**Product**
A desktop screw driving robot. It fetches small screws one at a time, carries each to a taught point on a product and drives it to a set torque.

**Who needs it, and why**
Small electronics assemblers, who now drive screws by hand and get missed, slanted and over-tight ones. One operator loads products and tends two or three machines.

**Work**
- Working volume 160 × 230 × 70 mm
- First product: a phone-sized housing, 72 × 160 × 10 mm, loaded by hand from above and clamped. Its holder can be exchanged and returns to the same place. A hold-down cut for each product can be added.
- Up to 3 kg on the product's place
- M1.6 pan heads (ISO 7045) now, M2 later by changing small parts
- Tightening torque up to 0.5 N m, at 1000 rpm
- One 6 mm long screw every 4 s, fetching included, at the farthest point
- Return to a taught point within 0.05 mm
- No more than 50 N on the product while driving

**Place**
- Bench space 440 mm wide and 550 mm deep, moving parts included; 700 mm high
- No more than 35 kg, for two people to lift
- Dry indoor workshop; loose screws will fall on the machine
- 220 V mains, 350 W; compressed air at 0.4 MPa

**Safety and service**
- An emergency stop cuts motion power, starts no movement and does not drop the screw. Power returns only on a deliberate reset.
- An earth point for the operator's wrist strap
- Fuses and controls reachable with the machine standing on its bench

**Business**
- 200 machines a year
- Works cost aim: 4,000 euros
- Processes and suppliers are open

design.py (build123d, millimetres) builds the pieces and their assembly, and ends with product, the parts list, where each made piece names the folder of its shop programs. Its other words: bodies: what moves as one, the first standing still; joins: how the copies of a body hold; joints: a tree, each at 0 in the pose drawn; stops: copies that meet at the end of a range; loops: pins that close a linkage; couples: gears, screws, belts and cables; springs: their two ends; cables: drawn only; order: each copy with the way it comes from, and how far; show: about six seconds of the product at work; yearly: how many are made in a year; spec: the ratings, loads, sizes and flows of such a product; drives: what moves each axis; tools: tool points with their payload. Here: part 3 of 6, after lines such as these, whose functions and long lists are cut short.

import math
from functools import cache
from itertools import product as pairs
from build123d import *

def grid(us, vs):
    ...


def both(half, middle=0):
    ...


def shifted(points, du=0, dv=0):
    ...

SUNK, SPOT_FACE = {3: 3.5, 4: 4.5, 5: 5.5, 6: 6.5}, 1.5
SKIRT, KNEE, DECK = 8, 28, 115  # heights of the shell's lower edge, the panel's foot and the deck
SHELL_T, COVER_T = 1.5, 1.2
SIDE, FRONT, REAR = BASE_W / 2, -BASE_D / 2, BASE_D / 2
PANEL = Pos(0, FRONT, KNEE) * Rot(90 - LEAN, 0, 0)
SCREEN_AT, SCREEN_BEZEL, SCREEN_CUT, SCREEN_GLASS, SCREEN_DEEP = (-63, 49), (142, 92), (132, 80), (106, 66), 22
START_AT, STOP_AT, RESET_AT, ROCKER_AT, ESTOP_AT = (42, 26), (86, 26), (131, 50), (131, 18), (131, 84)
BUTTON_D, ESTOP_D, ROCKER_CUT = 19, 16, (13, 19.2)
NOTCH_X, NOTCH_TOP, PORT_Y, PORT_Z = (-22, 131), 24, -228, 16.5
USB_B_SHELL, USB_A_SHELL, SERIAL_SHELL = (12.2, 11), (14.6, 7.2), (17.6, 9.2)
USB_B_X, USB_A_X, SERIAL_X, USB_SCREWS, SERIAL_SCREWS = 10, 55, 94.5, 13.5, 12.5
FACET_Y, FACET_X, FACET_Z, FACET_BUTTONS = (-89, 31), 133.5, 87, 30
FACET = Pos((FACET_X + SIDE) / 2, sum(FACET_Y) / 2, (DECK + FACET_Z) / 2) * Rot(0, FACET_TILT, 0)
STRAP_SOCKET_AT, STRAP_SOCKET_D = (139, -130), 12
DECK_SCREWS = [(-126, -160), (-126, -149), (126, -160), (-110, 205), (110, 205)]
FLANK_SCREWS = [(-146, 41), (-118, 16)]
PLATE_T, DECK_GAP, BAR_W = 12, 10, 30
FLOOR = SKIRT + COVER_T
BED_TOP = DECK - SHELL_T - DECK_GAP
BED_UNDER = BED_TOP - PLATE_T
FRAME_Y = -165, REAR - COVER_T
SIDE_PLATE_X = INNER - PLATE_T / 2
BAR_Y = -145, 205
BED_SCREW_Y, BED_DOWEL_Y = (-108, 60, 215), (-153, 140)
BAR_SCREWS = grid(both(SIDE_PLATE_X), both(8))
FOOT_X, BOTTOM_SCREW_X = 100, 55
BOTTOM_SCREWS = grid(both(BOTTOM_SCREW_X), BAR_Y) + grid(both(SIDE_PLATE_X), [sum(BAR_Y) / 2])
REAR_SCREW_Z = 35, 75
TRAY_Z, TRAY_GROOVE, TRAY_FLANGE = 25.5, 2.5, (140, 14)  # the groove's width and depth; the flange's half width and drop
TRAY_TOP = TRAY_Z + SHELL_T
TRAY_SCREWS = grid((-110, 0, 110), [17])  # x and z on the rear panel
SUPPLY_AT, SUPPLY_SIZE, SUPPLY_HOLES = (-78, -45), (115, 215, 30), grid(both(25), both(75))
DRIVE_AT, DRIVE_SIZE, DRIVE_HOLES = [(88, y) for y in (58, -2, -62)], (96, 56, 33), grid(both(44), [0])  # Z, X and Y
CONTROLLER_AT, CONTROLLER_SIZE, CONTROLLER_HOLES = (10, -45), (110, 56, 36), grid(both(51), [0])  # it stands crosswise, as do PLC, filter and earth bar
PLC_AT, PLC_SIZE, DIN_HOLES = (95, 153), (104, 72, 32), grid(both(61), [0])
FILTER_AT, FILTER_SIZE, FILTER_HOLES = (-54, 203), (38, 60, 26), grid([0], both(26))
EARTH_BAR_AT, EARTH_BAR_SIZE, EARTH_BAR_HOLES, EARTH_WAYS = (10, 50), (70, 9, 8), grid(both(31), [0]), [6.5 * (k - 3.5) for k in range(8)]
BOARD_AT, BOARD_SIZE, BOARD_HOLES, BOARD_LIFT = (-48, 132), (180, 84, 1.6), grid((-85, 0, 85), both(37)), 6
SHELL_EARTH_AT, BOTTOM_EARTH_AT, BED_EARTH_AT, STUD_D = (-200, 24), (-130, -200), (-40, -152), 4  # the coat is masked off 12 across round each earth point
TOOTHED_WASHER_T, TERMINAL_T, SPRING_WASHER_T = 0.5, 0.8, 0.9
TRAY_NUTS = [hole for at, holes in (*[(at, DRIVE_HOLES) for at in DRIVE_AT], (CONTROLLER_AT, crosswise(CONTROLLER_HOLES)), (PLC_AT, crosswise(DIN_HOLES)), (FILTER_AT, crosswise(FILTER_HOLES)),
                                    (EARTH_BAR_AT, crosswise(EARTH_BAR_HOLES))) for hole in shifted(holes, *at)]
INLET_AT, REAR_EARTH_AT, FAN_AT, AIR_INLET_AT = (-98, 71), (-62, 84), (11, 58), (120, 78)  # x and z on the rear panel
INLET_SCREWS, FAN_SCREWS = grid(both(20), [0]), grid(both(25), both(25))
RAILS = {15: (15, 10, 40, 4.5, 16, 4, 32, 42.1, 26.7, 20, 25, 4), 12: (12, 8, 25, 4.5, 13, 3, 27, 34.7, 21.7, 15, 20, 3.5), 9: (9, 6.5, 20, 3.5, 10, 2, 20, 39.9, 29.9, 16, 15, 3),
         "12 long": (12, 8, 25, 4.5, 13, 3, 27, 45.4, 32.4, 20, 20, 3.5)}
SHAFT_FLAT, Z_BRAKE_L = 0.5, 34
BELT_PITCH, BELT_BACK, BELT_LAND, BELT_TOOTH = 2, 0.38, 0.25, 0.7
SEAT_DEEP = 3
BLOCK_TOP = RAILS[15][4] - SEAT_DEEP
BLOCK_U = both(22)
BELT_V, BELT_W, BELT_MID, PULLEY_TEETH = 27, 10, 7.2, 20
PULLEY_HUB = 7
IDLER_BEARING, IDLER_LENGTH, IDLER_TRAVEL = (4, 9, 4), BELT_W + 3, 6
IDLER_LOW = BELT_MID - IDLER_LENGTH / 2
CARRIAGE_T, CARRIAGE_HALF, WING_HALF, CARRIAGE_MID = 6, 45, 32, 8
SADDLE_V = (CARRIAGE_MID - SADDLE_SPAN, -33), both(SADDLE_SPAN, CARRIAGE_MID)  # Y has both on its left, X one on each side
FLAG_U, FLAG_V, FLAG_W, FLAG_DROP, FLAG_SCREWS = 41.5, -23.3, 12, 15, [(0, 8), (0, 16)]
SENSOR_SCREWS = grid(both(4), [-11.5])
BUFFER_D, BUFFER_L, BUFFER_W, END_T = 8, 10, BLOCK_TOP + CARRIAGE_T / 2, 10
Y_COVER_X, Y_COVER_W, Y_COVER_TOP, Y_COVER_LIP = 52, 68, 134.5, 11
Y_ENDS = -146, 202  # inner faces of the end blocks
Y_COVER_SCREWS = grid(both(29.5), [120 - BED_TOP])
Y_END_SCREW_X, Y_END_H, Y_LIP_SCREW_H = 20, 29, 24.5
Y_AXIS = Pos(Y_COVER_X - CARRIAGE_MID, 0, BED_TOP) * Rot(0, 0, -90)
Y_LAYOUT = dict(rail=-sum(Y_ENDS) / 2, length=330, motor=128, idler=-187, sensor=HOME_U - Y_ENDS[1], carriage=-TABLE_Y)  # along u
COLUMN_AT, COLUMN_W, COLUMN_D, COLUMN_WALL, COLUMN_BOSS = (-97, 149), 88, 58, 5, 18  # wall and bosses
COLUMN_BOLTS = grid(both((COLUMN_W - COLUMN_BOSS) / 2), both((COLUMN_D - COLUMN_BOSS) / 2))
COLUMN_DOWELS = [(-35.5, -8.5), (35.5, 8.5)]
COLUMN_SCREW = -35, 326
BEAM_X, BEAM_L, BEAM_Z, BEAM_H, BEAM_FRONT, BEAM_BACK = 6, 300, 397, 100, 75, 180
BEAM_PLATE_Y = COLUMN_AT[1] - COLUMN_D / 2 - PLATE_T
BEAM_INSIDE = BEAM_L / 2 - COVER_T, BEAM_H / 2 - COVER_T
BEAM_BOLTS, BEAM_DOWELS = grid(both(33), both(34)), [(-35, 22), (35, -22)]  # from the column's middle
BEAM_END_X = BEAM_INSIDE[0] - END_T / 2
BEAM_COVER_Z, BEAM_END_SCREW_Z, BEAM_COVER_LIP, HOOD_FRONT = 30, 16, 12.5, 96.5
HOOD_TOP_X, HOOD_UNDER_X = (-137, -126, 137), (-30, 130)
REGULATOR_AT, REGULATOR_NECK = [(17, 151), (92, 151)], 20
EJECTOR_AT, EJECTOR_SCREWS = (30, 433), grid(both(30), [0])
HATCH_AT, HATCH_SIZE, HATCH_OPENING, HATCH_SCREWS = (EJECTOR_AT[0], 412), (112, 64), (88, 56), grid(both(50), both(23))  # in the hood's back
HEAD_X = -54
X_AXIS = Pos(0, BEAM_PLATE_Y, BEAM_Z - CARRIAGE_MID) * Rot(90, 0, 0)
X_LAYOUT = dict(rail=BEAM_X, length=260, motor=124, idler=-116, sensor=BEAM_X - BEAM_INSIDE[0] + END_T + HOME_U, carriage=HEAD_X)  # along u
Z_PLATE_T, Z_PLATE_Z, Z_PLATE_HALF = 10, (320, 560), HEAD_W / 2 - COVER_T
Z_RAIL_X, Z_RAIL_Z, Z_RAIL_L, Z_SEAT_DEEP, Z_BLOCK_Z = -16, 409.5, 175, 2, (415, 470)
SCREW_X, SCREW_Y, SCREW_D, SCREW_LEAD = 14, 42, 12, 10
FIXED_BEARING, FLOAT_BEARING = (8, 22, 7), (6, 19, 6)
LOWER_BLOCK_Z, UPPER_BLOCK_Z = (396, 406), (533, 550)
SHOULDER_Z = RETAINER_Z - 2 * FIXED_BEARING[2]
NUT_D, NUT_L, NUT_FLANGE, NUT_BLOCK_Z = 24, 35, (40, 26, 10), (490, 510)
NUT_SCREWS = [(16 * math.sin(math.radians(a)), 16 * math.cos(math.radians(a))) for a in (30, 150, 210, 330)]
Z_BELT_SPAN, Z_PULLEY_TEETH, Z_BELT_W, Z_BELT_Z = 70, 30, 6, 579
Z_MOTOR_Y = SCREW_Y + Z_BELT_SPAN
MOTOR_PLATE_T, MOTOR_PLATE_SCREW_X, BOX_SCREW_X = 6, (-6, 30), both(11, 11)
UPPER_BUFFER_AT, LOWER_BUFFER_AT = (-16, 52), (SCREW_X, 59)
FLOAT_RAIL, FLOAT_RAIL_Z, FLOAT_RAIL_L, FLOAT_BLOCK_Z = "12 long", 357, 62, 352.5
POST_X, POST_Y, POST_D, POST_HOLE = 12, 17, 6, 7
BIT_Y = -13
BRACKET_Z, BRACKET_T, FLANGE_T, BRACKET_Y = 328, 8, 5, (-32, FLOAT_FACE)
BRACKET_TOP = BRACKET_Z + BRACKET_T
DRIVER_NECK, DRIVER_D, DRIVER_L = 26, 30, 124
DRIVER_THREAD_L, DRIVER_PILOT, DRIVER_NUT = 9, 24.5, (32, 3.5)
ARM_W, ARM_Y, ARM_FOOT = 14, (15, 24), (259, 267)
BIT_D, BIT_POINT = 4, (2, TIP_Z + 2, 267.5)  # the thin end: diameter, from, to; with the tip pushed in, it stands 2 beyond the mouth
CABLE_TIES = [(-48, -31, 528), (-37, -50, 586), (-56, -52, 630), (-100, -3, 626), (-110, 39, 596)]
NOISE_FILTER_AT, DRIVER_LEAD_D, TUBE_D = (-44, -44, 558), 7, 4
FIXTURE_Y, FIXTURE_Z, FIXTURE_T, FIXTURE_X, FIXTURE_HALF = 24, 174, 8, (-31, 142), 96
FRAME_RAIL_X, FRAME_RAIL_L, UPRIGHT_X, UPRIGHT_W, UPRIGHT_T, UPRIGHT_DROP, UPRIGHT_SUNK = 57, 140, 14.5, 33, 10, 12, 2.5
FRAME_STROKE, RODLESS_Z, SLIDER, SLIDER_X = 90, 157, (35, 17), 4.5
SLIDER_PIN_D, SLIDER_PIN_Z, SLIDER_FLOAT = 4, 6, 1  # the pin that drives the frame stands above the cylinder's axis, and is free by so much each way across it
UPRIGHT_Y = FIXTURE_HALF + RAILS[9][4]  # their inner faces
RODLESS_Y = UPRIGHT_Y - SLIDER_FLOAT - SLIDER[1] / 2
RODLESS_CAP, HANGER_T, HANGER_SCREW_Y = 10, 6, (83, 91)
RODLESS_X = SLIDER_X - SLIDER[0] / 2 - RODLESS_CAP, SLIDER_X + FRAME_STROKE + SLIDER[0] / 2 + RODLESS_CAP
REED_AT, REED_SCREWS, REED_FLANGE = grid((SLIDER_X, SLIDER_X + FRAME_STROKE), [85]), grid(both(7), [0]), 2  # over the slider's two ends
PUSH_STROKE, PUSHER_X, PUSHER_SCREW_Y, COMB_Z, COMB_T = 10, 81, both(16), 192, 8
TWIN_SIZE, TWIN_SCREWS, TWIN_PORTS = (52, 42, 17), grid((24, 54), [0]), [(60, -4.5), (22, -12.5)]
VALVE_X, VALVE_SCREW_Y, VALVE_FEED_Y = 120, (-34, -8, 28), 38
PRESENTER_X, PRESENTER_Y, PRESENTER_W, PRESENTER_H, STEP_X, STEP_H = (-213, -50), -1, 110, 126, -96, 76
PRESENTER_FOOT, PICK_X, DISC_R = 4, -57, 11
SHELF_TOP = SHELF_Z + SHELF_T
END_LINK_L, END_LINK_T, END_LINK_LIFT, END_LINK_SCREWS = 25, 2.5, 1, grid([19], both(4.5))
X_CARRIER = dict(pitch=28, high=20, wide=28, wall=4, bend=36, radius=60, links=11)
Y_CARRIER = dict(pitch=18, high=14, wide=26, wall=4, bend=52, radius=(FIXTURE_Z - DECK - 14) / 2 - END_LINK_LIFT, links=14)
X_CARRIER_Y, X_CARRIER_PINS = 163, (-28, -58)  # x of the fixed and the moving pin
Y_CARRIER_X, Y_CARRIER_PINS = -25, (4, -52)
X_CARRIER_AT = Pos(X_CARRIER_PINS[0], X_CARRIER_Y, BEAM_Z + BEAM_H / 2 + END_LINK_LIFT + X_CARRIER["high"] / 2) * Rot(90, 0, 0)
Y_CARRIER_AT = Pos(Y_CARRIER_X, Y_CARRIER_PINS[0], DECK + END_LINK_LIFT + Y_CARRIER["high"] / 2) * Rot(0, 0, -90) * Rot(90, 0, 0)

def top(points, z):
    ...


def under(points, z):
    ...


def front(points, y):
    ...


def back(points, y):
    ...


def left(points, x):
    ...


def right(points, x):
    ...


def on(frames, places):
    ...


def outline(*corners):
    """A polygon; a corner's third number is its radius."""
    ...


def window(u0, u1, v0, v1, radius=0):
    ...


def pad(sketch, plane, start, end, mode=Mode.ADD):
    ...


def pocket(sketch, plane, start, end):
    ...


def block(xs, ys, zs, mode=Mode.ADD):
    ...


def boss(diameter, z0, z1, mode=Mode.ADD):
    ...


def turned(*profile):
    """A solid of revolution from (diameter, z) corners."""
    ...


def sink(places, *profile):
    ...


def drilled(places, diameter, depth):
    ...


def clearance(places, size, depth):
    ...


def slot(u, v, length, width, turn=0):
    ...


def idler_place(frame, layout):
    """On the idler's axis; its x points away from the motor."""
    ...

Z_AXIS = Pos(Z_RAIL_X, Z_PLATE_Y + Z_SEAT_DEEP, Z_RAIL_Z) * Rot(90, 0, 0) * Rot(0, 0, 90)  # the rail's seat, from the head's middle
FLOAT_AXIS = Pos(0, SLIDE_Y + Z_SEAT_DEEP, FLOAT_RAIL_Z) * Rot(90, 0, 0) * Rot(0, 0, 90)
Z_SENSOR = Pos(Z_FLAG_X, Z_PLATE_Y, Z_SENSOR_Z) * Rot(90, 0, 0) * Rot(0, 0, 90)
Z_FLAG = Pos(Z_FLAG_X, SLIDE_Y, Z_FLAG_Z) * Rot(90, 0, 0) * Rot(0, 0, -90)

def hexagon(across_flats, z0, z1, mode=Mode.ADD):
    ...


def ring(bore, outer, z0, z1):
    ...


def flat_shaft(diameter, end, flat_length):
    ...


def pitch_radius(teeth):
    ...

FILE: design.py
def toothed_wheel(teeth, belt_width):
    """The middle of the teeth lies on z = 0, and a groove looks toward +y."""
    outer, half = pitch_radius(teeth) - BELT_LAND - 0.02, belt_width / 2 + 0.5
    with BuildSketch() as section:
        Circle(outer)
        with PolarLocations(outer, teeth, start_angle=90):
            Polygon((0.2, -0.72), (0.2, 0.72), (-0.78, 0.4), (-0.78, -0.4), align=None, mode=Mode.SUBTRACT)
    pad(section.sketch, Plane.XY, -half, half)
    for z in (-half - 1, half):
        boss(round(2 * outer + 4), z, z + 1)


def pulley_screw_at(belt_width, bore):
    return back([(0, -belt_width / 2 - 1.5 - PULLEY_HUB / 2)], bore / 2 - SHAFT_FLAT + 5)


def pulley(teeth, belt_width, bore):
    with BuildPart() as wheel:
        toothed_wheel(teeth, belt_width)
        boss(16, -belt_width / 2 - 1.5 - PULLEY_HUB, -belt_width / 2 - 1.5)
        boss(bore, -20, 20, Mode.SUBTRACT)
        drilled([pulley_screw_at(belt_width, bore)[0] * Pos(0, 0, 2)], 3, 7.5)
    return wheel.part


def idler_wheel():
    with BuildPart() as wheel:
        toothed_wheel(PULLEY_TEETH, BELT_W)
        boss(IDLER_BEARING[1] - 1.2, *both(IDLER_LENGTH / 2), Mode.SUBTRACT)
        drilled(top([(0, 0)], IDLER_LENGTH / 2) + under([(0, 0)], -IDLER_LENGTH / 2), IDLER_BEARING[1] - 0.012, IDLER_BEARING[2])
    return wheel.part


def belt(teeth, span, width):
    """Round two equal pulleys, at the origin and at x = span."""
    radius = pitch_radius(teeth)
    half_loop = span + math.pi * radius

    def point(s, h):
        side, s = divmod(s, half_loop)
        turn = max(s - span, 0) / radius
        u, v = min(s, span) + (radius + h) * math.sin(turn), (radius + h) * math.cos(turn)
        return (span - u, -v) if side % 2 else (u, v)

    tooth = [(-0.6, 0), (-0.3, BELT_TOOTH), (0.3, BELT_TOOTH), (0.6, 0)]
    with BuildPart() as loop:
        with BuildSketch(Plane.XY.offset(-width / 2)):
            with Locations((span / 2, 0)):
                SlotCenterToCenter(span, 2 * (radius + BELT_BACK))
            Polygon(*[point(k * BELT_PITCH + s, -BELT_LAND - deep) for k in range(span + teeth) for s, deep in tooth][::-1], align=None, mode=Mode.SUBTRACT)
        extrude(amount=width)
    return loop.part


SCREW_THREAD_L, SCREW_END_D, SCREW_TOP = 8, 5, Z_BELT_Z + 5 - SHOULDER_Z


def ball_screw():
    """Its ends are machined to order, the lower journal k5. Origin: the shoulder under the fixed bearings."""
    journal, low, seat = 2 * FIXED_BEARING[2] + SCREW_THREAD_L, LOWER_BLOCK_Z[1] - SHOULDER_Z, FLOAT_BEARING[0] + 0.005
    with BuildPart() as screw:
        add(turned((0, SCREW_TOP), (SCREW_END_D, SCREW_TOP), (SCREW_END_D, journal), (FIXED_BEARING[0], journal), (FIXED_BEARING[0], 0), (SCREW_D, 0), (SCREW_D, low + 2), (9, low + 2), (9, low),
                   (seat, low), (seat, low - 8.5), (FLOAT_BEARING[0] - 1, low - 9), (0, low - 9)))
        flat_shaft(SCREW_END_D, SCREW_TOP, 16)
    return screw.part


def ball_nut():
    """Origin: the face of its flange that lies on the nut block."""
    flange, flats, thick = NUT_FLANGE
    with BuildPart() as part:
        add(turned((SCREW_D + 0.1, thick), (flange, thick), (flange, 0), (NUT_D, 0), (NUT_D, thick - NUT_L), (SCREW_D + 0.1, thick - NUT_L)))
        block(both(flats / 2), both(flange), both(NUT_L), Mode.INTERSECT)
        clearance(top(NUT_SCREWS, thick), 4, thick)
    return part.part


def home_sensor():
    """Its slot runs along x; the tab with the screws and the plug lies toward -y."""
    with BuildPart() as sensor:
        block(both(3), both(6.7), (0, 9.5))
        block(both(3), both(2.5), (2.5, 9.5), Mode.SUBTRACT)
        block(both(7.5), (-15, -6.7), (0, 2))
        clearance(top(SENSOR_SCREWS, 2), 3, 2)
    return sensor.part


def carrier_link(pitch, high, wide, wall, bend, base=None, **_):
    """Its eye lies at the origin and its pin at x = pitch; the chain bends toward +y. A base on an end link takes the place of the eye or the pin."""
    radius, relief, half = high / 2, high / 2 * math.sin(math.radians(bend)) - 0.6, wide / 2
    with BuildPart() as link:
        pad(slot(pitch / 2, 0, pitch + high, high), Plane.XY, -half, half)
        if base:
            block((-radius, 0) if base == "eye" else (pitch, pitch + radius), both(radius), both(half), Mode.SUBTRACT)
            block((0, pitch / 2) if base == "eye" else (pitch / 2, pitch), both(radius), both(half))
        for end, x, layers in (("eye", 0, [both(half - wall / 2 + 0.1)]), ("pin", pitch, [(-half, wall / 2 - half + 0.1), (half - wall / 2 - 0.1, half)])):
            if end != base:
                for layer in layers:
                    with Locations((x, 0)):
                        boss(high + 0.6, *layer, Mode.SUBTRACT)
                    block(both(relief, x), (0, radius), layer, Mode.SUBTRACT)
        block((-high, pitch + high), both(radius), both(half - wall), Mode.SUBTRACT)
        if base:
            x, sole = pitch - END_LINK_SCREWS[0][0] if base == "eye" else END_LINK_SCREWS[0][0], -radius - END_LINK_LIFT
            block(both(END_LINK_L - END_LINK_SCREWS[0][0], x), (sole, sole + END_LINK_T), both(half - wall))
            clearance(front(grid([x], [v for _, v in END_LINK_SCREWS]), sole), 3, END_LINK_T)
        else:
            for y in (-radius, radius - 1.6):
                block((relief + 0.5, pitch - relief - 0.5), (y, y + 1.6), both(half - wall))
        if base != "eye":
            boss(high / 4 + 0.2, -half, half, Mode.SUBTRACT)
        if base != "pin":
            with Locations((pitch, 0)):
                for z in (-half + 0.3, half - wall + 0.3):
                    boss(high / 4, z, z + wall - 0.6)
    return link.part


def carrier_pins(reach, pitch, radius, links, **_):
    """Where a carrier's pins lie when its moving end stands so far ahead of the fixed one: out along the floor, round, and back."""
    def lay(straight):
        def point(s):
            turn = min(max(s - straight, 0) / radius, math.pi)
            return min(s, straight) + radius * math.sin(turn) - max(s - straight - math.pi * radius, 0), radius - radius * math.cos(turn)
        pins, s = [(0, 0)], 0
        for _ in range(links):
            s += pitch
            for _ in range(5):
                s += pitch - math.dist(point(s), pins[-1])
            pins.append(point(s))
        return pins
    short, long = 0, links * pitch
    for _ in range(30):
        straight = (short + long) / 2
        short, long = (straight, long) if lay(straight)[-1][0] < reach else (short, straight)
    return lay(straight)


def carrier_headings(reach, carrier):
    pins = carrier_pins(reach, **carrier)
    return [math.degrees(math.atan2(abs(v1 - v0), u1 - u0)) for (u0, v0), (u1, v1) in zip(pins, pins[1:])]


# ======== The screwdriver, bought; its origin is the shoulder that lies on the flange
DRIVER_Z = BRACKET_TOP + FLANGE_T
DRIVER_COLLAR, DRIVER_HEAD_Z, DRIVER_HEAD_D, DRIVER_STRAP_Z, LEVER_X, DRIVER_PLUG_TOP = 1, 59, 33, (39, 58), 26, 171
DRIVER_LAMP_AT = -8, 116


def driver_case():
    with BuildPart() as case:
        add(turned((0, DRIVER_COLLAR), (DRIVER_D, DRIVER_COLLAR), (DRIVER_D, DRIVER_HEAD_Z), (DRIVER_HEAD_D, DRIVER_HEAD_Z + 2), (DRIVER_HEAD_D, DRIVER_L - 16), (DRIVER_D - 3, DRIVER_L - 2), (DRIVER_D - 7, DRIVER_L), (0, DRIVER_L)))
        pad(outline((0, DRIVER_HEAD_Z), (-22, DRIVER_HEAD_Z, 4), (-22, DRIVER_L - 22, 20), (-12, DRIVER_L - 1), (0, DRIVER_L - 1)), Plane.XZ, -7, 7)  # houses the reversing switch
        for middle, length, diameter in ((DRIVER_L - 22, 42, DRIVER_HEAD_D), (25, 30, DRIVER_D)):  # the grooves of head and barrel
            pocket(slot(0, middle, length, 4, 90), Plane.XZ, diameter / 2 - 1.2, diameter)
        drilled(front([(0, 12)], -DRIVER_D / 2), 3, 3)  # the case's screws lie deep in these
        drilled(front([(11, 72)], -DRIVER_HEAD_D / 2), 3.5, 8)
        drilled(front([DRIVER_LAMP_AT], -DRIVER_HEAD_D / 2), 3, 6)
    return case.part


def driver_switch():
    with BuildPart() as slide:
        pad(window(-23.5, -22, 88, 98, 0.6), Plane.XZ, -3, 3)
    return slide.part


def driver_lamp():
    return turned((0, -6), (3, -6), (3, -3.5), (2, -3), (0, -3))


def driver_nose():
    """Under its collar the threaded neck, then the ground pilot, and the nut that sets the clutch."""
    neck = BRACKET_Z - DRIVER_Z
    with BuildPart() as nose:
        add(turned((0, DRIVER_COLLAR), (DRIVER_D, DRIVER_COLLAR), (DRIVER_D, 0), (DRIVER_NECK, 0), (DRIVER_NECK, -DRIVER_THREAD_L), (DRIVER_PILOT, -DRIVER_THREAD_L), (DRIVER_PILOT, neck), (24, neck),
                   (24, neck - 10), (19, neck - 13), (10.1, neck - 13), (10.1, neck), (0, neck)))
    return nose.part


def driver_nut():
    across, high = DRIVER_NUT
    with BuildPart() as slotted:
        add(ring(DRIVER_NECK, across, -FLANGE_T - high, -FLANGE_T))
        with PolarLocations(across / 2, 4):
            block(both(1.2), both(2), (-FLANGE_T - high, -FLANGE_T), Mode.SUBTRACT)
    return slotted.part


CHUCK_Z = BRACKET_Z - 15 - DRIVER_Z, BRACKET_Z - 0.05 - DRIVER_Z


def driver_chuck():
    low, high = CHUCK_Z
    return turned((0, high), (10, high), (10, low + 1), (8, low), (BIT_D, low), (BIT_D, high - 3), (0, high - 3))


def driver_bit():
    thin, point, neck = BIT_POINT[0], BIT_POINT[1] - DRIVER_Z, BIT_POINT[2] - DRIVER_Z
    with BuildPart() as bit:
        add(turned((0, CHUCK_Z[1] - 3), (BIT_D, CHUCK_Z[1] - 3), (BIT_D, neck + 1), (thin, neck), (thin, point + 1.8), (0.6, point), (0, point)))
        with PolarLocations(1, 4, start_angle=45), Locations(Rot(0, 0, 45) * Pos(0, 0, point + 1.5)):
            Box(1, 1, 3.2, mode=Mode.SUBTRACT)  # the flutes of a PH0 point
    return bit.part


def driver_lever():
    with BuildPart() as lever:
        pad(outline((DRIVER_D / 2, DRIVER_STRAP_Z[0] - 2), (LEVER_X - 3, DRIVER_STRAP_Z[0] - 2, 2), (LEVER_X, DRIVER_STRAP_Z[0] + 4), (LEVER_X, 72, 3), (DRIVER_HEAD_D / 2 + 1, 86), (DRIVER_HEAD_D / 2, 86),
                    (DRIVER_HEAD_D / 2, DRIVER_HEAD_Z - 1), (DRIVER_D / 2, DRIVER_HEAD_Z - 1)), Plane.XZ, -5, 5)
    return lever.part


def lever_strap():
    """A hook-and-loop band that keeps the lever down, so that the controller alone starts and stops the driver."""
    with BuildPart() as strap:
        for grow, mode in ((1.5, Mode.ADD), (0, Mode.SUBTRACT)):
            radius, half = DRIVER_D / 2 + grow, 5 + grow
            touch = math.atan2(half, LEVER_X + grow) + math.acos(radius / math.hypot(LEVER_X + grow, half))
            u, v = radius * math.cos(touch), radius * math.sin(touch)
            with BuildSketch(Plane.XY.offset(DRIVER_STRAP_Z[0])):
                Circle(radius)
                Polygon((u, -v), (LEVER_X + grow, -half), (LEVER_X + grow, half), (u, v), align=None)
            extrude(amount=DRIVER_STRAP_Z[1] - DRIVER_STRAP_Z[0], mode=mode)
    return strap.part


def driver_plug_ring():
    return turned((0, DRIVER_L), (17, DRIVER_L), (17, DRIVER_L + 5), (16, DRIVER_L + 6), (0, DRIVER_L + 6))


def driver_plug():
    ribs = [corner for z in range(DRIVER_L + 26, DRIVER_PLUG_TOP - 3, 4) for corner in ((11, z), (9.5, z), (9.5, z + 1), (11, z + 1))]
    return turned((0, DRIVER_L + 6), (14, DRIVER_L + 6), (14, DRIVER_L + 19), (11, DRIVER_L + 23), *ribs, (10.5, DRIVER_PLUG_TOP), (0, DRIVER_PLUG_TOP))


def noise_filter():
    with BuildPart() as case:
        pad(window(*both(9), *both(8), 2.5), Plane.XY, *both(16.5))
        boss(DRIVER_LEAD_D, *both(16.5), Mode.SUBTRACT)
        drilled(front(grid(both(5), both(10)), -8), 2, 1)
    return case.part


def cable_tie():
    """Round the driver's lead, which lies on the z axis, and the vacuum tube beside it."""
    beside = (DRIVER_LEAD_D + TUBE_D) / 2
    with BuildPart() as tie:
        for grow, mode in ((1.6, Mode.ADD), (-0.4, Mode.SUBTRACT)):
            pad(slot(TUBE_D / 2, 0, 2 * beside + grow, DRIVER_LEAD_D + grow), Plane.XY, *both(1.8), mode)
        block((-DRIVER_LEAD_D / 2 - 4, -DRIVER_LEAD_D / 2 - 0.5), both(2.2), both(2.8))
    return tie.part


# ======== Air parts, bought
NOSE_FITTING_L, NOSE_FITTING_THREAD = 13, 3


def nose_fitting():
    with BuildPart() as fitting:
        add(turned((0, -NOSE_FITTING_THREAD), (5, -NOSE_FITTING_THREAD), (5, 0), (8, 0), (8, NOSE_FITTING_L - 2), (0, NOSE_FITTING_L - 2)))
        hexagon(8, 0, 4)
        sink(top([(0, 0)], NOSE_FITTING_L - 2), (5.4, 0), (5.4, -2), (6.4, -2), (6.4, -4), (TUBE_D, -4), (TUBE_D, -9), (2.5, -9), (2.5, -NOSE_FITTING_L - NOSE_FITTING_THREAD))
    return fitting.part


def fitting_collar():
    return turned(*[(d, NOSE_FITTING_L + z) for d, z in ((TUBE_D, 0), (7, 0), (7, -2), (5.4, -2), (5.4, -4), (6.4, -4), (6.4, -6), (TUBE_D, -6))])


def air_elbow():
    with BuildPart() as elbow:
        add(turned((0, -4), (5, -4), (5, 0), (9, 0), (9, 14), (7, 15), (0, 15)))
        hexagon(8, 0, 4)
        with Locations(*right([(0, 10)], 0)):
            boss(9, 0, 16)
        sink(right([(0, 10)], 16), (TUBE_D, 0), (TUBE_D, -12), (2.5, -12), (2.5, -17))
        boss(2.5, -4, 11, Mode.SUBTRACT)
    return elbow.part


def tube_socket(length):
    """A cylinder's push-in fitting, along z."""
    return turned((0, 0), (8, 0), (8, length), (TUBE_D, length), (TUBE_D, length - 7), (0, length - 7))


RODLESS_L, RODLESS_STUD, RODLESS_PORT = RODLESS_X[1] - RODLESS_X[0], HANGER_T + 6, 17


def rodless_cylinder():
    """Along z from its left cap; its slider follows the piston by magnets."""
    half = [(0, -RODLESS_STUD), (10, -RODLESS_STUD), (10, 0), (14, 0), (14, RODLESS_CAP), (7.6, RODLESS_CAP)]
    with BuildPart() as barrel:
        add(turned(*half, *[(d, RODLESS_L - z) for d, z in half[::-1]]))
        with Locations(*front(grid([0], both((RODLESS_L - RODLESS_CAP) / 2, RODLESS_L / 2)), 0)):
            add(tube_socket(RODLESS_PORT))
    return barrel.part


def rodless_slider():
    length, side = SLIDER
    with BuildPart() as slider:
        block(both(length / 2), both(side / 2), both(side / 2))
        drilled(right([(0, 0)], length / 2), 7.7, length)
        drilled(back([(0, SLIDER_PIN_Z)], side / 2), 3, 9)
    return slider.part


def reed_switch():
    """Hangs by its flange under z = 0; the contact lies toward +y."""
    with BuildPart() as switch:
        block(both(11.5), (-3.5, 4), (-REED_FLANGE, 0))
        block(both(11.5), (4, 10.5), (-6, 0))
        clearance(top(REED_SCREWS, 0), 3, REED_FLANGE)
    return switch.part


TWIN_END = PUSHER_X - 5 - PUSH_STROKE  # the body's right face
TWIN_ELBOW_Y, TWIN_ELBOW_L = -TWIN_SIZE[1] / 2 - 5.5, 12

def twin_cylinder():
    length, wide, high = TWIN_SIZE
    with BuildPart() as body:
        block((TWIN_END - length, TWIN_END), both(wide / 2), (-high, 0))
        for x, z in TWIN_PORTS:
            with Locations(*front([(x, z)], -wide / 2)):
                boss(6, 0, 5)
            with Locations(*right([(TWIN_ELBOW_Y, z)], x - 4)):
                add(tube_socket(TWIN_ELBOW_L + 4))
        drilled(top(TWIN_SCREWS, 0), 4, 10)
        drilled(right(grid(both(10), [-high / 2]), TWIN_END), 6.1, 6)
        drilled(right(grid(both(10), [-high / 2]), TWIN_END - 6), 10.1, PUSH_STROKE + 4.1)
    return body.part


def pusher_switch():
    """The reed switch on the twin-rod cylinder's flank; it shuts when the bar is right back."""
    with BuildPart() as switch:
        block((TWIN_END - 22, TWIN_END - 2), (TWIN_SIZE[1] / 2, TWIN_SIZE[1] / 2 + 3), both(2, -TWIN_SIZE[2] / 2))
    return switch.part


def twin_rods():
    wide, high = TWIN_SIZE[1:]
    with BuildPart() as rods:
        block(both(5, PUSHER_X), both(wide / 2 - 1), (1 - high, -1))
        with Locations(*right(grid(both(10), [-high / 2]), TWIN_END)):
            add(turned((0, PUSH_STROKE), (6, PUSH_STROKE), (6, -6), (10, -6), (10, -10), (0, -10)))
        drilled(top(grid([PUSHER_X], PUSHER_SCREW_Y), -1), 3, 8)
    return rods.part


VALVE_Y, VALVE_H, THROTTLE_AT = (-40, 44), 24, grid((2, 30), (-6, -17))


def valve_block():
    with BuildPart() as valves:
        block(both(10, VALVE_X), VALVE_Y, (-VALVE_H, 0))
        for y in (-12, 16):
            block(both(10, VALVE_X), both(0.5, y), (-VALVE_H, -9), Mode.SUBTRACT)
        drilled(top(grid([VALVE_X], VALVE_SCREW_Y), 0), 3, 7)
        drilled(top([(VALVE_X, VALVE_FEED_Y)], 0), 3.2, 8)  # its supply port
    return valves.part


def throttles():
    with BuildPart() as screws, Locations(*right(THROTTLE_AT, VALVE_X + 10)):
        add(turned((0, 0), (8, 0), (8, 4), (3, 4), (3, 6), (7, 6), (7, 7.5), (3, 7.5), (3, 10), (6, 10), (6, 13), (0, 13)))
    return screws.part


def presence_sensor():
    return turned((0, 0), (6, 0), (6, -24), (4.5, -27), (0, -27))


def regulator():
    """The neck points to +z through the panel, whose inner face lies on z = 0."""
    with BuildPart() as body:
        pad(window(*both(15), *both(13), 3), Plane.XY, -30, 0)
        boss(REGULATOR_NECK, 0, 5)
        boss(6, 5, 15)
    return body.part


def regulator_knob(diameter):
    with BuildPart() as knob:
        add(turned((0, 15), (6, 15), (6, 5), (diameter, 5), (diameter, 23), (diameter - 2, 24), (0, 24)))
        with PolarLocations(diameter / 2 + 0.3, 10):
            boss(1.6, 10, 24, Mode.SUBTRACT)
    return knob.part


def ejector():
    with BuildPart() as unit:
        block(both(36), both(10), (0, 22))
        clearance(top(EJECTOR_SCREWS, 22), 3, 22)
    return unit.part


def air_inlet():
    """A water separator with a bulkhead fitting, which points to +z through the panel."""
    with BuildPart() as inlet:
        block(both(13), both(12), (-28, 0))
        with Locations(Pos(0, 0, -14) * Rot(-90, 0, 0)):
            add(turned((0, 12), (22, 12), (22, 26), (10, 32), (0, 32)))
        add(ring(6, 14, 0, 11))
    return inlet.part


# ======== Controls, bought; the panel's outer face lies on z = 0
def screen_case():
    with BuildPart() as case:
        pad(window(*both(SCREEN_BEZEL[0] / 2), *both(SCREEN_BEZEL[1] / 2), 3), Plane.XY, 0, 3)
        chamfer(case.edges().group_by(Axis.Z)[-1], 1)
        block(both(SCREEN_CUT[0] / 2 - 0.3), both(SCREEN_CUT[1] / 2 - 0.3), (-SCREEN_DEEP, 0))
        block(both(SCREEN_GLASS[0] / 2), both(SCREEN_GLASS[1] / 2, 2), (1, 3), Mode.SUBTRACT)
    return case.part


def screen_glass():
    with BuildPart() as glass:
        block(both(SCREEN_GLASS[0] / 2), both(SCREEN_GLASS[1] / 2, 2), (1, 2))
    return glass.part


def screen_clamps():
    edge = SCREEN_CUT[0] / 2 - 0.3
    with BuildPart() as clamps:
        for x, y in grid(both(edge + 3.5), both(24)):
            block(both(3.5, x), both(5, y), (-14, -8))
            with Locations((x, y)):
                boss(4, -18, -SHELL_T)
    return clamps.part


def button_body():
    return turned((0, -30), (16, -30), (16, -16), (BUTTON_D, -16), (BUTTON_D, 0), (22, 0), (22, 1), (20.5, 2), (16.2, 2), (16.2, -1), (17.4, -1), (17.4, -2), (0, -2))


def button_cap():
    return turned((0, -2), (17.2, -2), (17.2, -1), (16, -1), (16, 2.2), (14, 2.8), (0, 2.8))


ESTOP_HEAD = 27, 10, 23  # diameter, from, to


def estop_body():
    return turned((0, -10), (ESTOP_D, -10), (ESTOP_D, 0), (22, 0), (22, 5), (14, 5), (14, ESTOP_HEAD[1]), (0, ESTOP_HEAD[1]))


def estop_contacts():
    with BuildPart() as contacts:
        block(both(7), both(6), (-26, -10))
    return contacts.part


def estop_head():
    diameter, low, high = ESTOP_HEAD
    with BuildPart() as head:
        boss(diameter, low, high)
        fillet(head.edges().group_by(Axis.Z)[-1], 5)
        with PolarLocations(diameter / 2 + 0.6, 12):
            boss(2.6, low, high, Mode.SUBTRACT)
    return head.part


def rocker_frame():
    wide, long = ROCKER_CUT
    with BuildPart() as frame:
        pad(window(*both(7.5), *both(10.5), 1), Plane.XY, 0, 2)
        block(both(wide / 2 - 0.1), both(long / 2 - 0.1), (-14, 0))
        pad(outline((-long / 2 - 0.5, -SHELL_T), (-long / 2 + 0.1, -8), (long / 2 - 0.1, -8), (long / 2 + 0.5, -SHELL_T)), Plane.YZ, -3, 3)  # the catches
    return frame.part


def rocker():
    with BuildPart() as key:
        pad(outline((-7.5, 2), (7.5, 2), (7.5, 2.8), (0, 3.2), (-7, 6)), Plane.YZ, -5, 5)
    return key.part


SOCKET_DEEP = 13


def panel_socket(screws, mouth):
    """Lies behind the panel, whose inner face is z = 0; its shell stands in the cut-out."""
    width, height = mouth
    with BuildPart() as socket:
        pad(slot(0, 0, 2 * screws + 7, 8), Plane.XY, -7, 0)
        block(both(width / 2 + 1), both(height / 2 + 1), (-SOCKET_DEEP, 0))
        pad(window(*both(width / 2), *both(height / 2), 1), Plane.XY, 0, SHELL_T + 0.5)
        drilled(top(grid(both(screws), [0]), 0), 3, 6)
        block(both(width / 2 - 0.8), both(height / 2 - 0.8), (-8, SHELL_T + 0.5), Mode.SUBTRACT)
        block(both(width / 2 - 2.6), both(height / 2 - 2.8), (-8, SHELL_T))
    return socket.part


def serial_insert():
    with BuildPart() as insert:
        pad(outline((-8.2, 4, 2), (-7, -4, 2), (7, -4, 2), (8.2, 4, 2)), Plane.XY, SHELL_T + 0.5, 7)
        block(both(SERIAL_SHELL[0] / 2 - 0.8), both(SERIAL_SHELL[1] / 2 - 0.8), (-4, SHELL_T + 0.5))
        block(both(SERIAL_SHELL[0] / 2 - 2.6), both(SERIAL_SHELL[1] / 2 - 2.8), (-4, SHELL_T), Mode.SUBTRACT)
        drilled(top([(2.77 * k / 2, 1.42 - 2.84 * (k % 2)) for k in range(-4, 5)], 7), 1.1, 4)
    return insert.part


def strap_socket():
    return turned((4, 3), (9, 3), (10, 1.5), (19, 1.5), (20, 0), (STRAP_SOCKET_D, 0), (STRAP_SOCKET_D, -10), (7, -10), (7, -18), (0, -18), (0, -15), (4, -15))


def mains_inlet():
    with BuildPart() as inlet:
        pad(window(*both(15.5), *both(18), 2), Plane.XY, 0, 3)
        pad(slot(0, 0, 50, 12), Plane.XY, 0, 3)
        pad(window(*both(13.6), *both(15.85), 2), Plane.XY, -24, 0)
        pocket(outline((-12, -3), (12, -3), (12, 8), (7, 13), (-7, 13), (-12, 8)), Plane.XY, -14, 3)
        for x, y in ((-7, 3), (0, 7), (7, 3)):
            block(both(1, x), both(2, y), (-14, 0))
        pocket(window(-12, 12, -15, -6), Plane.XY, 2.5, 3)  # the fuse drawer
        clearance(top(INLET_SCREWS, 3), 3, 3)
    return inlet.part


FAN_T = 15


def fan_frame():
    with BuildPart() as frame:
        pad(window(*both(30), *both(30), 4), Plane.XY, 0, FAN_T)
        boss(57, 0, FAN_T, Mode.SUBTRACT)
        boss(29, 0, 2.4)
        with PolarLocations(21.5, 3, start_angle=90):
            block(both(8), both(1.5), (0, 2.4))
        clearance(top(FAN_SCREWS, FAN_T), 4, FAN_T)
    return frame.part


def fan_rotor():
    with BuildPart() as rotor:
        boss(29, 2.4, FAN_T - 1)
        with PolarLocations(20, 7):
            with Locations(Pos(0, 0, 8.5) * Rot(35, 0, 0)):
                Box(14, 13, 1)
    return rotor.part


# ======== Units on the tray, bought
FLANGE_FOOT, PLUG_H, DIN_H = 3, 10, 7.5


def power_supply():
    wide, long, high = SUPPLY_SIZE
    with BuildPart() as supply:
        block(both(wide / 2), both(long / 2), (0, high))
        block((-45, 45), (-long / 2, 14 - long / 2), (8, high), Mode.SUBTRACT)  # the terminals' shelf
        drilled(top([(0, 45)], high), 56, 1.5)  # its fan
        drilled(under(SUPPLY_HOLES, 0), 4, 4.5)
    return supply.part


def supply_terminals():
    ends = -SUPPLY_SIZE[1] / 2, 14 - SUPPLY_SIZE[1] / 2
    with BuildPart() as strip:
        block(both(45), ends, (8, 16))
        for x in range(-40, 41, 10):
            block(both(0.6, x), ends, (16, 26))
    return strip.part


def supply_cover():
    """Clips over the terminals; the wires come in under it."""
    with BuildPart() as cover:
        block(both(45), (-SUPPLY_SIZE[1] / 2, 14 - SUPPLY_SIZE[1] / 2), (26, 27))
    return cover.part


def earth_bar():
    """A way and a screw for each protective conductor; its own two screws bond the bare tray."""
    long, wide, high = EARTH_BAR_SIZE
    with BuildPart() as bar:
        block(both(long / 2), both(wide / 2), (0, high))
        drilled(front(grid(EARTH_WAYS, [high / 2]), -wide / 2), 4, wide)
        with Locations(*grid(EARTH_WAYS, [0])):
            boss(5.5, high, high + 3)
        block(both(long / 2), both(0.4), (high + 2, high + 3), Mode.SUBTRACT)
        clearance(top(EARTH_BAR_HOLES, high), 3, high)
    return bar.part


def filter_sleeves():
    """The insulated receptacles on its four tabs."""
    with BuildPart() as sleeves:
        for x, y in grid(both(7), both(FILTER_SIZE[1] / 2 - 3)):
            block(both(3.5, x), both(6, y), (17, 21.5))
    return sleeves.part


def flanged_unit(size, holes):
    """A case on a foot that stands out at the two ends with the screws."""
    wide, long, high = size
    along_x = holes[0][1] == 0
    with BuildPart() as unit:
        pad(window(*both(wide / 2), *both(long / 2), 2), Plane.XY, 0, FLANGE_FOOT)
        pad(window(*both(wide / 2 - 9 * along_x), *both(long / 2 - 9 * (not along_x)), 1), Plane.XY, 0, high)
        clearance(top(holes, FLANGE_FOOT), 3, FLANGE_FOOT)
    return unit.part


def terminal_plugs(size, poles):
    """Two keyed plugs of 5.08 pitch, along the long edges of a unit's top."""
    with BuildPart() as plugs:
        for y in both(size[1] / 2 - 7):
            block(both(2.54 * poles), both(4.5, y), (size[2], size[2] + PLUG_H))
            drilled(top([(5.08 * (k - (poles - 1) / 2), y) for k in range(poles)], size[2] + PLUG_H), 3, 2)
    return plugs.part


CONTROLLER_SOCKET = right([(-15, 24)], CONTROLLER_SIZE[0] / 2 - 9)[0]


def driver_socket():
    """The keyed round socket in the controller's end, with the plug of the driver's lead."""
    return turned((0, 0), (16, 0), (16, 4), (13, 5), (0, 5))


def din_rail():
    """EN 60715, 35 x 7.5. It runs the way the drawer does, so two end brackets keep the PLC from sliding; they are drawn as one with it"""
    with BuildPart() as strip:
        side = [(13.5, 0), (13.5, DIN_H - 1), (17.5, DIN_H - 1), (17.5, DIN_H), (12.5, DIN_H), (12.5, 1)]
        pad(outline(*side, *[(-v, w) for v, w in side[::-1]]), Plane.YZ, *both(DIN_HOLES[1][0] + 5))
        for x in both(PLC_SIZE[0] / 2 + 2.5):
            block(both(2.5, x), both(20), (DIN_H - 2, 24))
        clearance(top(DIN_HOLES, 1), 3, 1)
    return strip.part


def plc():
    wide, long, high = PLC_SIZE
    with BuildPart() as unit:
        pad(window(*both(wide / 2), *both(long / 2), 2), Plane.XY, DIN_H - 3, high)
        block(both(wide), both(17.5), (DIN_H - 1, DIN_H), Mode.SUBTRACT)
        block(both(wide), both(16.9), (0, DIN_H), Mode.SUBTRACT)
    return unit.part


def ring_terminal():
    with BuildPart() as terminal:
        add(ring(4.3, 8, 0, TERMINAL_T))
        block((3, 10), both(2), (0, TERMINAL_T))
        block((8, 17), both(2.2), (0, 4.4))
    return terminal.part


# ======== The screw presenter, bought; its origin lies on the shelf, under the middle plane
HOPPER = -182, -106, -PRESENTER_W / 2 + 4, PRESENTER_W / 2 - 4
HOPPER_FLOOR, STEP_TOP, PRESENTER_TOP = 60, PRESENTER_FOOT + STEP_H, PRESENTER_FOOT + PRESENTER_H
TRACK_Y, DISC_X, DISC_H = BIT_Y - PRESENTER_Y, PICK_X - DISC_R + 1.5, 6
PRESENTER_SCREWS = [(-191, 124), (-109, 124), (-208, 103), (-102, 103), (-208, 34), (-57, 34), (-193, 12), (-75, 12)]


def presenter_side():
    (x0, x1) = PRESENTER_X
    return outline((x0, PRESENTER_FOOT), (x1, PRESENTER_FOOT), (x1, STEP_TOP, 8), (STEP_X, STEP_TOP, 2), (STEP_X, PRESENTER_TOP, 8), (x0, PRESENTER_TOP, 8))


def presenter_case():
    with BuildPart() as case:
        pad(presenter_side(), Plane.XZ, *both(PRESENTER_W / 2 - COVER_T))
        pocket(window(*HOPPER, 2), Plane.XY, HOPPER_FLOOR, PRESENTER_TOP)
        block((HOPPER[1], STEP_X + 3), both(6, TRACK_Y), (STEP_TOP, STEP_TOP + 14), Mode.SUBTRACT)
    return case.part


def presenter_covers():
    with BuildPart() as covers:
        for y in (-PRESENTER_W / 2, PRESENTER_W / 2 - COVER_T):
            pad(presenter_side(), Plane.XZ, y, y + COVER_T)
    return covers.part


def presenter_screws():
    with BuildPart() as heads, Locations(*front(PRESENTER_SCREWS, -PRESENTER_W / 2), *back(PRESENTER_SCREWS, PRESENTER_W / 2)):
        add(turned((0, 0.6), (2, 0.6), (2, 1.5), (3.5, 1.4), (5.5, 0.5), (5.5, 0), (0, 0)))
    return heads.part


def presenter_foot():
    with BuildPart() as foot:
        block(PRESENTER_X, both(PRESENTER_W / 2), (0, PRESENTER_FOOT))
    return foot.part


def presenter_track():
    """The vibrating rail that the screws hang in, with the scoop wheel that fills it."""
    with BuildPart() as track:
        block((HOPPER[0] + 6, DISC_X - DISC_R - 0.2), both(3, TRACK_Y), (STEP_TOP, STEP_TOP + DISC_H))
        block((HOPPER[0] + 6, PICK_X), both(0.8, TRACK_Y), (STEP_TOP + 2, STEP_TOP + DISC_H), Mode.SUBTRACT)
        with Locations(*right([(TRACK_Y + 8, 94)], HOPPER[0])):
            add(turned((0, 0), (64, 0), (64, 14), (60, 14), (60, 6), (0, 6)))
    return track.part


def presenter_disc():
    """The escapement: it turns one screw at a time out of the rail to the pick-up point."""
    with BuildPart() as disc:
        boss(2 * DISC_R, 0, DISC_H)
        boss(6, DISC_H, DISC_H + 2)
        with PolarLocations(DISC_R - 1.5, 4):
            block(both(1.5), both(0.9), (0, DISC_H), Mode.SUBTRACT)
    return disc.part


def presenter_sensors():
    with BuildPart() as sensors:
        for y0, y1, high in ((TRACK_Y - 34, TRACK_Y - 14, 8), (TRACK_Y + 13, TRACK_Y + 24, 14)):
            pad(window(PICK_X - 8, PICK_X + 3, y0, y1, 1.5), Plane.XY, STEP_TOP - 0.5, STEP_TOP + high)
        pad(window(STEP_X + 2, STEP_X + 18, TRACK_Y - 16, TRACK_Y - 5, 2), Plane.XY, STEP_TOP, STEP_TOP + 10)
        pocket(presenter_side(), Plane.XZ, *both(PRESENTER_W))
    return sensors.part


def presenter_guard():
    with BuildPart() as guard:
        pad(outline((STEP_X + 3, STEP_TOP), (STEP_X + 22, STEP_TOP), (STEP_X + 22, STEP_TOP + 23, 2), (STEP_X + 3, STEP_TOP + 27, 2)), Plane.XZ, -14, -12)
    return guard.part


def presenter_lamp():
    return turned((0, 0), (7, 0), (7, 1.5), (4, 3), (0, 3))


# ======== Where things stand; what the two belt axes share is listed Y first, then X
ORIGIN = Pos()
HEAD = Pos(HEAD_X, 0, 0)
BIT = Pos(HEAD_X, BIT_Y, 0)
FIXTURE = Pos(0, FIXTURE_Y, FIXTURE_Z)
PRESENTER = Pos(0, PRESENTER_Y, SHELF_TOP)
BEAM = Pos(BEAM_X, 0, BEAM_Z)
BELT_AXES = [(Y_AXIS, Y_LAYOUT), (X_AXIS, X_LAYOUT)]


def along(key, v=0, w=0):
    return [frame * Pos(layout[key], v, w) for frame, layout in BELT_AXES]


BARS = top(grid([0], BAR_Y), FLOOR)
RAIL_SEATS, CARRIAGES, SENSORS = along("rail", 0, -SEAT_DEEP), along("carriage", 0, BLOCK_TOP), along("sensor", FLAG_V) + [HEAD * Z_SENSOR]
MOTORS, PULLEYS, IDLERS = along("motor", BELT_V, -PLATE_T), along("motor", BELT_V, BELT_MID), [idler_place(*axis) for axis in BELT_AXES]
BELTS = on(PULLEYS, [Rot(0, 0, 180)])
BELT_SPANS = [layout["motor"] - layout["idler"] for _, layout in BELT_AXES]
BLOCKS = on(CARRIAGES, top(grid(BLOCK_U, [0]), -RAILS[15][4]))
SADDLES = [carriage * Pos(0, v, CARRIAGE_T) for carriage, row in zip(CARRIAGES, SADDLE_V) for v in row]
FLAGS = on(CARRIAGES, [Pos(FLAG_U, FLAG_V, CARRIAGE_T)]) + [HEAD * Z_FLAG]
IDLER_BEARINGS = on(IDLERS, [Pos(0, 0, IDLER_LOW), Pos(0, 0, IDLER_LOW + IDLER_LENGTH - IDLER_BEARING[2])])
Y_END_BLOCKS = top(grid([Y_COVER_X], (Y_ENDS[0] - END_T / 2, Y_ENDS[1] + END_T / 2)), BED_TOP)
BUFFERS = [*back([(Y_COVER_X, BED_TOP + BUFFER_W)], Y_ENDS[0]), *front([(Y_COVER_X, BED_TOP + BUFFER_W)], Y_ENDS[1]),
           *on(BEAM, right([(BEAM_PLATE_Y - BUFFER_W, 0)], END_T / 2 - BEAM_END_X) + left([(BEAM_PLATE_Y - BUFFER_W, 0)], BEAM_END_X - END_T / 2)),
           *on(HEAD, top([LOWER_BUFFER_AT], LOWER_BLOCK_Z[1]) + under([UPPER_BUFFER_AT], UPPER_BLOCK_Z[0]))]
SCREW_AXIS, Z_MOTOR = HEAD * Pos(SCREW_X, SCREW_Y, 0), HEAD * Pos(SCREW_X, Z_MOTOR_Y, Z_PLATE_Z[1])
Z_PULLEYS = [HEAD * Pos(SCREW_X, y, Z_BELT_Z) * Rot(0, 0, 90) for y in (SCREW_Y, Z_MOTOR_Y)]
FIXED_BEARINGS = [SCREW_AXIS * Pos(0, 0, SHOULDER_Z + k * FIXED_BEARING[2]) for k in range(2)]
FLOAT_BEARING_AT = SCREW_AXIS * Pos(0, 0, LOWER_BLOCK_Z[1] - FLOAT_BEARING[2])
Z_BLOCKS = [HEAD * Z_AXIS * Pos(z - Z_RAIL_Z, 0, 0) for z in Z_BLOCK_Z]
FLOAT_BLOCK = HEAD * FLOAT_AXIS * Pos(FLOAT_BLOCK_Z - FLOAT_RAIL_Z, 0, 0)
POSTS = on(HEAD, top(grid(both(POST_X), [POST_Y]), 0))
BOX_LEVEL = Z_PLATE_Z[1] + MOTOR_PLATE_T / 2
NOSE = BIT * Pos(0, 0, ARM_FOOT[0])
DRIVER = BIT * Pos(0, 0, DRIVER_Z)
FRAME_RAILS = on(FIXTURE, front([(FRAME_RAIL_X, FIXTURE_T / 2)], -FIXTURE_HALF) + back([(FRAME_RAIL_X, FIXTURE_T / 2)], FIXTURE_HALF))
FRAME_BLOCKS = on(FRAME_RAILS, [Pos(UPRIGHT_X - FRAME_RAIL_X, 0, 0)])
UPRIGHTS = [FIXTURE * Pos(UPRIGHT_X, -UPRIGHT_Y, FIXTURE_T / 2), FIXTURE * Pos(UPRIGHT_X, UPRIGHT_Y, FIXTURE_T / 2) * Rot(0, 0, 180)]
RODLESS = Pos(0, FIXTURE_Y + RODLESS_Y, RODLESS_Z)
REEDS = on(FIXTURE, top(REED_AT, 0))
PUSHER = Pos(0, FIXTURE_Y, COMB_Z)
BUTTONS = {"Green": [PANEL * Pos(*START_AT), FACET * Pos(0, -FACET_BUTTONS)], "Red": [PANEL * Pos(*STOP_AT), FACET * Pos(0, FACET_BUTTONS)], "Yellow": [PANEL * Pos(*RESET_AT)]}
SCREEN, ESTOP, ROCKER = on(PANEL, top([SCREEN_AT, ESTOP_AT, ROCKER_AT], 0))
USB_B, USB_A, SERIAL = front(grid((USB_B_X, USB_A_X, SERIAL_X), [PORT_Z]), PORT_Y + SHELL_T)
STRAP_SOCKET = Pos(*STRAP_SOCKET_AT, DECK)
REGULATORS = under(REGULATOR_AT, BEAM_Z - BEAM_INSIDE[1])
EJECTOR, HATCH = back([EJECTOR_AT], BEAM_PLATE_Y + PLATE_T) + back([HATCH_AT], BEAM_BACK)
INLET, FAN, AIR_INLET = back([INLET_AT], REAR)[0] * Rot(0, 0, 180), front([FAN_AT], FRAME_Y[1])[0], back([AIR_INLET_AT], FRAME_Y[1])[0]
DRIVES = top(DRIVE_AT, TRAY_TOP)
SUPPLY = Pos(*SUPPLY_AT, TRAY_TOP)
CONTROLLER, PLC, FILTER, EARTH_BAR = on(top([CONTROLLER_AT, PLC_AT, FILTER_AT, EARTH_BAR_AT], TRAY_TOP), [Rot(0, 0, 90)])
EARTHS = {"rear": front([REAR_EARTH_AT], FRAME_Y[1])[0], "shell": right([SHELL_EARTH_AT], SHELL_T - SIDE)[0] * Rot(0, 0, 180),  # each terminal's lug points to -y
          "bottom": Pos(*BOTTOM_EARTH_AT, FLOOR) * Rot(0, 0, 90), "bed": under([BED_EARTH_AT], BED_UNDER)[0] * Rot(0, 0, 90)}
STUDS = {"rear": ("Rear panel-1", COVER_T), "shell": ("Base shell-1", SHELL_T), "bottom": ("Bottom panel-1", COVER_T)}
BOARD = Pos(*BOARD_AT, TRAY_Z + BOARD_LIFT)
SPINE = [tuple((DRIVER * Pos(0, 0, DRIVER_PLUG_TOP)).position), CABLE_TIES[0], NOISE_FILTER_AT, *CABLE_TIES[1:], (HEAD_X - 54, 110, 586)]
LOOP = [Plane(here, x_dir=sideways, z_dir=Vector(after) - Vector(before)).location  # the driver's lead; each place's x looks toward the vacuum tube
        for before, here, after in zip(SPINE, SPINE[1:], SPINE[2:]) for sideways in [(Vector(after) - Vector(before)).cross(Vector(0.5, -1, -0.2) if here[1] < -10 else Vector(1, 0, 0))]]

# A carrier: its frame, its sizes, how far the moving pin stands ahead of the fixed one, and what a millimetre of its axis adds to that
CARRIERS = {"X": (X_CARRIER_AT, X_CARRIER, X_CARRIER_PINS[1] - X_CARRIER_PINS[0], 1), "Y": (Y_CARRIER_AT, Y_CARRIER, Y_CARRIER_PINS[0] - Y_CARRIER_PINS[1], -1)}


@cache
def link_places(axis):
    """The fixed end link, the free links, and the moving end link."""
    frame, carrier, reach, _ = CARRIERS[axis]
    pins, headings = carrier_pins(reach, **carrier), carrier_headings(reach, carrier) + [180]
    return [frame * Pos(-END_LINK_L, 0, 0)] + [frame * Pos(*pin, 0) * Rot(0, 0, heading) for pin, heading in zip(pins, headings)]


def end_link_places(axis, end, depth):
    """On an end link's screw axes, so far outside its base's inner face."""
    x = END_LINK_SCREWS[0][0] if end else END_LINK_L - END_LINK_SCREWS[0][0]
    return on(link_places(axis)[end], (front if depth else back)(grid([x], [v for _, v in END_LINK_SCREWS]), END_LINK_T - END_LINK_LIFT - CARRIERS[axis][1]["high"] / 2 - depth))


# ======== Fasteners by what they hold: the standard part, the body that carries it, and its places
# Set screws, the idlers' screws, the fan's nuts, the driver's nut and every screw on a moving body are fitted with medium threadlocker
FIXINGS = {
    "cross bars": ("Cap screw M5x16", "frame", on(BARS, under(BAR_SCREWS, SUNK[5]))),
    "bed": ("Cap screw M6x25", "frame", top(grid(both(SIDE_PLATE_X), BED_SCREW_Y), BED_TOP)),
    "bed dowels": ("Dowel 4x16", "frame", top(grid(both(SIDE_PLATE_X), BED_DOWEL_Y), BED_UNDER - 7.5)),
    "column dowels": ("Dowel 4x16", "frame", top(shifted(COLUMN_DOWELS, *COLUMN_AT), BED_TOP - 8.5)),
    "column": ("Cap screw M8x30", "frame", under(shifted(COLUMN_BOLTS, *COLUMN_AT), BED_UNDER)),
    "column plug": ("Button screw M4x6", "frame", front([(COLUMN_AT[0] + COLUMN_SCREW[0], COLUMN_SCREW[1])], COLUMN_AT[1] - COLUMN_D / 2)),  # only closes a spare thread
    "standoffs": ("Deck standoff", "frame", top(DECK_SCREWS, BED_TOP)),
    "deck": ("Button screw M4x6", "frame", top(DECK_SCREWS, DECK)),
    "flanks": ("Button screw M4x8", "frame", left(FLANK_SCREWS, -SIDE) + right(FLANK_SCREWS, SIDE)),
    "rear panel": ("Button screw M4x8", "frame", back(grid(both(SIDE_PLATE_X), REAR_SCREW_Z), REAR)),
    "bottom panel": ("Button screw M4x8", "frame", under(BOTTOM_SCREWS, SKIRT)),
    "feet": ("Foot", "frame", top(grid(both(FOOT_X), BAR_Y), SKIRT)),
    "tray": ("Button screw M3x6", "frame", back(TRAY_SCREWS, REAR)),
    "tray nuts": ("Clinch nut M3", "frame", under(TRAY_NUTS, TRAY_Z) + front(TRAY_SCREWS, FRAME_Y[1] - SHELL_T)),
    "supply": ("Button screw M4x5", "frame", under(shifted(SUPPLY_HOLES, *SUPPLY_AT), TRAY_Z)),
    "tray units": ("Cap screw M3x8", "frame", on(DRIVES, top(DRIVE_HOLES, FLANGE_FOOT)) + on(CONTROLLER, top(CONTROLLER_HOLES, FLANGE_FOOT)) + on(FILTER, top(FILTER_HOLES, FLANGE_FOOT))),
    "DIN rail": ("Button screw M3x6", "frame", on(PLC, top(DIN_HOLES, 1))),
    "board": ("Button screw M3x6", "frame", on(BOARD, top(BOARD_HOLES, BOARD_SIZE[2]))),
    "earth bar": ("Cap screw M3x12", "frame", on(EARTH_BAR, top(EARTH_BAR_HOLES, EARTH_BAR_SIZE[2]))),
    **{f"{name} toothed washer": ("Toothed washer", "frame", [place]) for name, place in EARTHS.items()},
    **{f"{name} spring washer": ("Spring washer", "frame", [place * Pos(0, 0, TOOTHED_WASHER_T + TERMINAL_T)]) for name, place in EARTHS.items()},
    **{f"{name} earth": ("Nut M4" if name in STUDS else "Button screw M4x8", "frame", [place * Pos(0, 0, TOOTHED_WASHER_T + TERMINAL_T + SPRING_WASHER_T)]) for name, place in EARTHS.items()},
    "inlet nuts": ("Clinch nut M3", "frame", front(shifted(INLET_SCREWS, *INLET_AT), FRAME_Y[1])),
    "inlet": ("Button screw M3x8", "frame", on(INLET, top(INLET_SCREWS, 3))),
    "fan": ("Button screw M4x20", "frame", back(shifted(FAN_SCREWS, *FAN_AT), REAR)),
    "fan nuts": ("Nut M4", "frame", on(FAN, top(FAN_SCREWS, FAN_T))),
    "sockets": ("Button screw M3x6", "frame", on([USB_B, USB_A], top(grid(both(USB_SCREWS), [0]), SHELL_T)) + on(SERIAL, top(grid(both(SERIAL_SCREWS), [0]), SHELL_T))),
    "Y end blocks": ("Cap screw M4x30", "frame", on(Y_END_BLOCKS, top(grid(both(Y_END_SCREW_X), [0]), Y_END_H - SUNK[4]))),
    "Y cover": ("Button screw M3x6", "frame", on(Y_END_BLOCKS[0], front(Y_COVER_SCREWS, -END_T / 2 - COVER_T))
                + on(Y_END_BLOCKS[1], left([(0, Y_LIP_SCREW_H)], -Y_COVER_W / 2) + right([(0, Y_LIP_SCREW_H)], Y_COVER_W / 2))),
    "beam dowels": ("Dowel 4x16", "frame", front(shifted(BEAM_DOWELS, COLUMN_AT[0], BEAM_Z), BEAM_PLATE_Y + PLATE_T + 7.5)),
    "beam": ("Cap screw M6x16", "frame", front(shifted(BEAM_BOLTS, COLUMN_AT[0], BEAM_Z), BEAM_PLATE_Y + SUNK[6])),
    "X end blocks": ("Cap screw M4x35", "frame", on(BEAM, front(grid(both(BEAM_END_X), both(BEAM_END_SCREW_Z)), BEAM_FRONT + COVER_T + SUNK[4]))),
    "beam cover": ("Button screw M3x6", "frame", on(BEAM, front(grid(both(BEAM_END_X), both(BEAM_COVER_Z)), BEAM_FRONT))),
    "hood": ("Button screw M3x6", "frame", on(BEAM, top(grid(HOOD_TOP_X, [BEAM_PLATE_Y + PLATE_T / 2]), BEAM_H / 2) + under(grid(HOOD_UNDER_X, [BEAM_PLATE_Y + PLATE_T / 2]), -BEAM_H / 2))),
    "hatch nuts": ("Clinch nut M3", "frame", on(HATCH, under(HATCH_SCREWS, -COVER_T))),
    "hatch": ("Button screw M3x6", "frame", on(HATCH, top(HATCH_SCREWS, COVER_T))),
    "ejector": ("Cap screw M3x30", "frame", on(EJECTOR, top(EJECTOR_SCREWS, 22))),
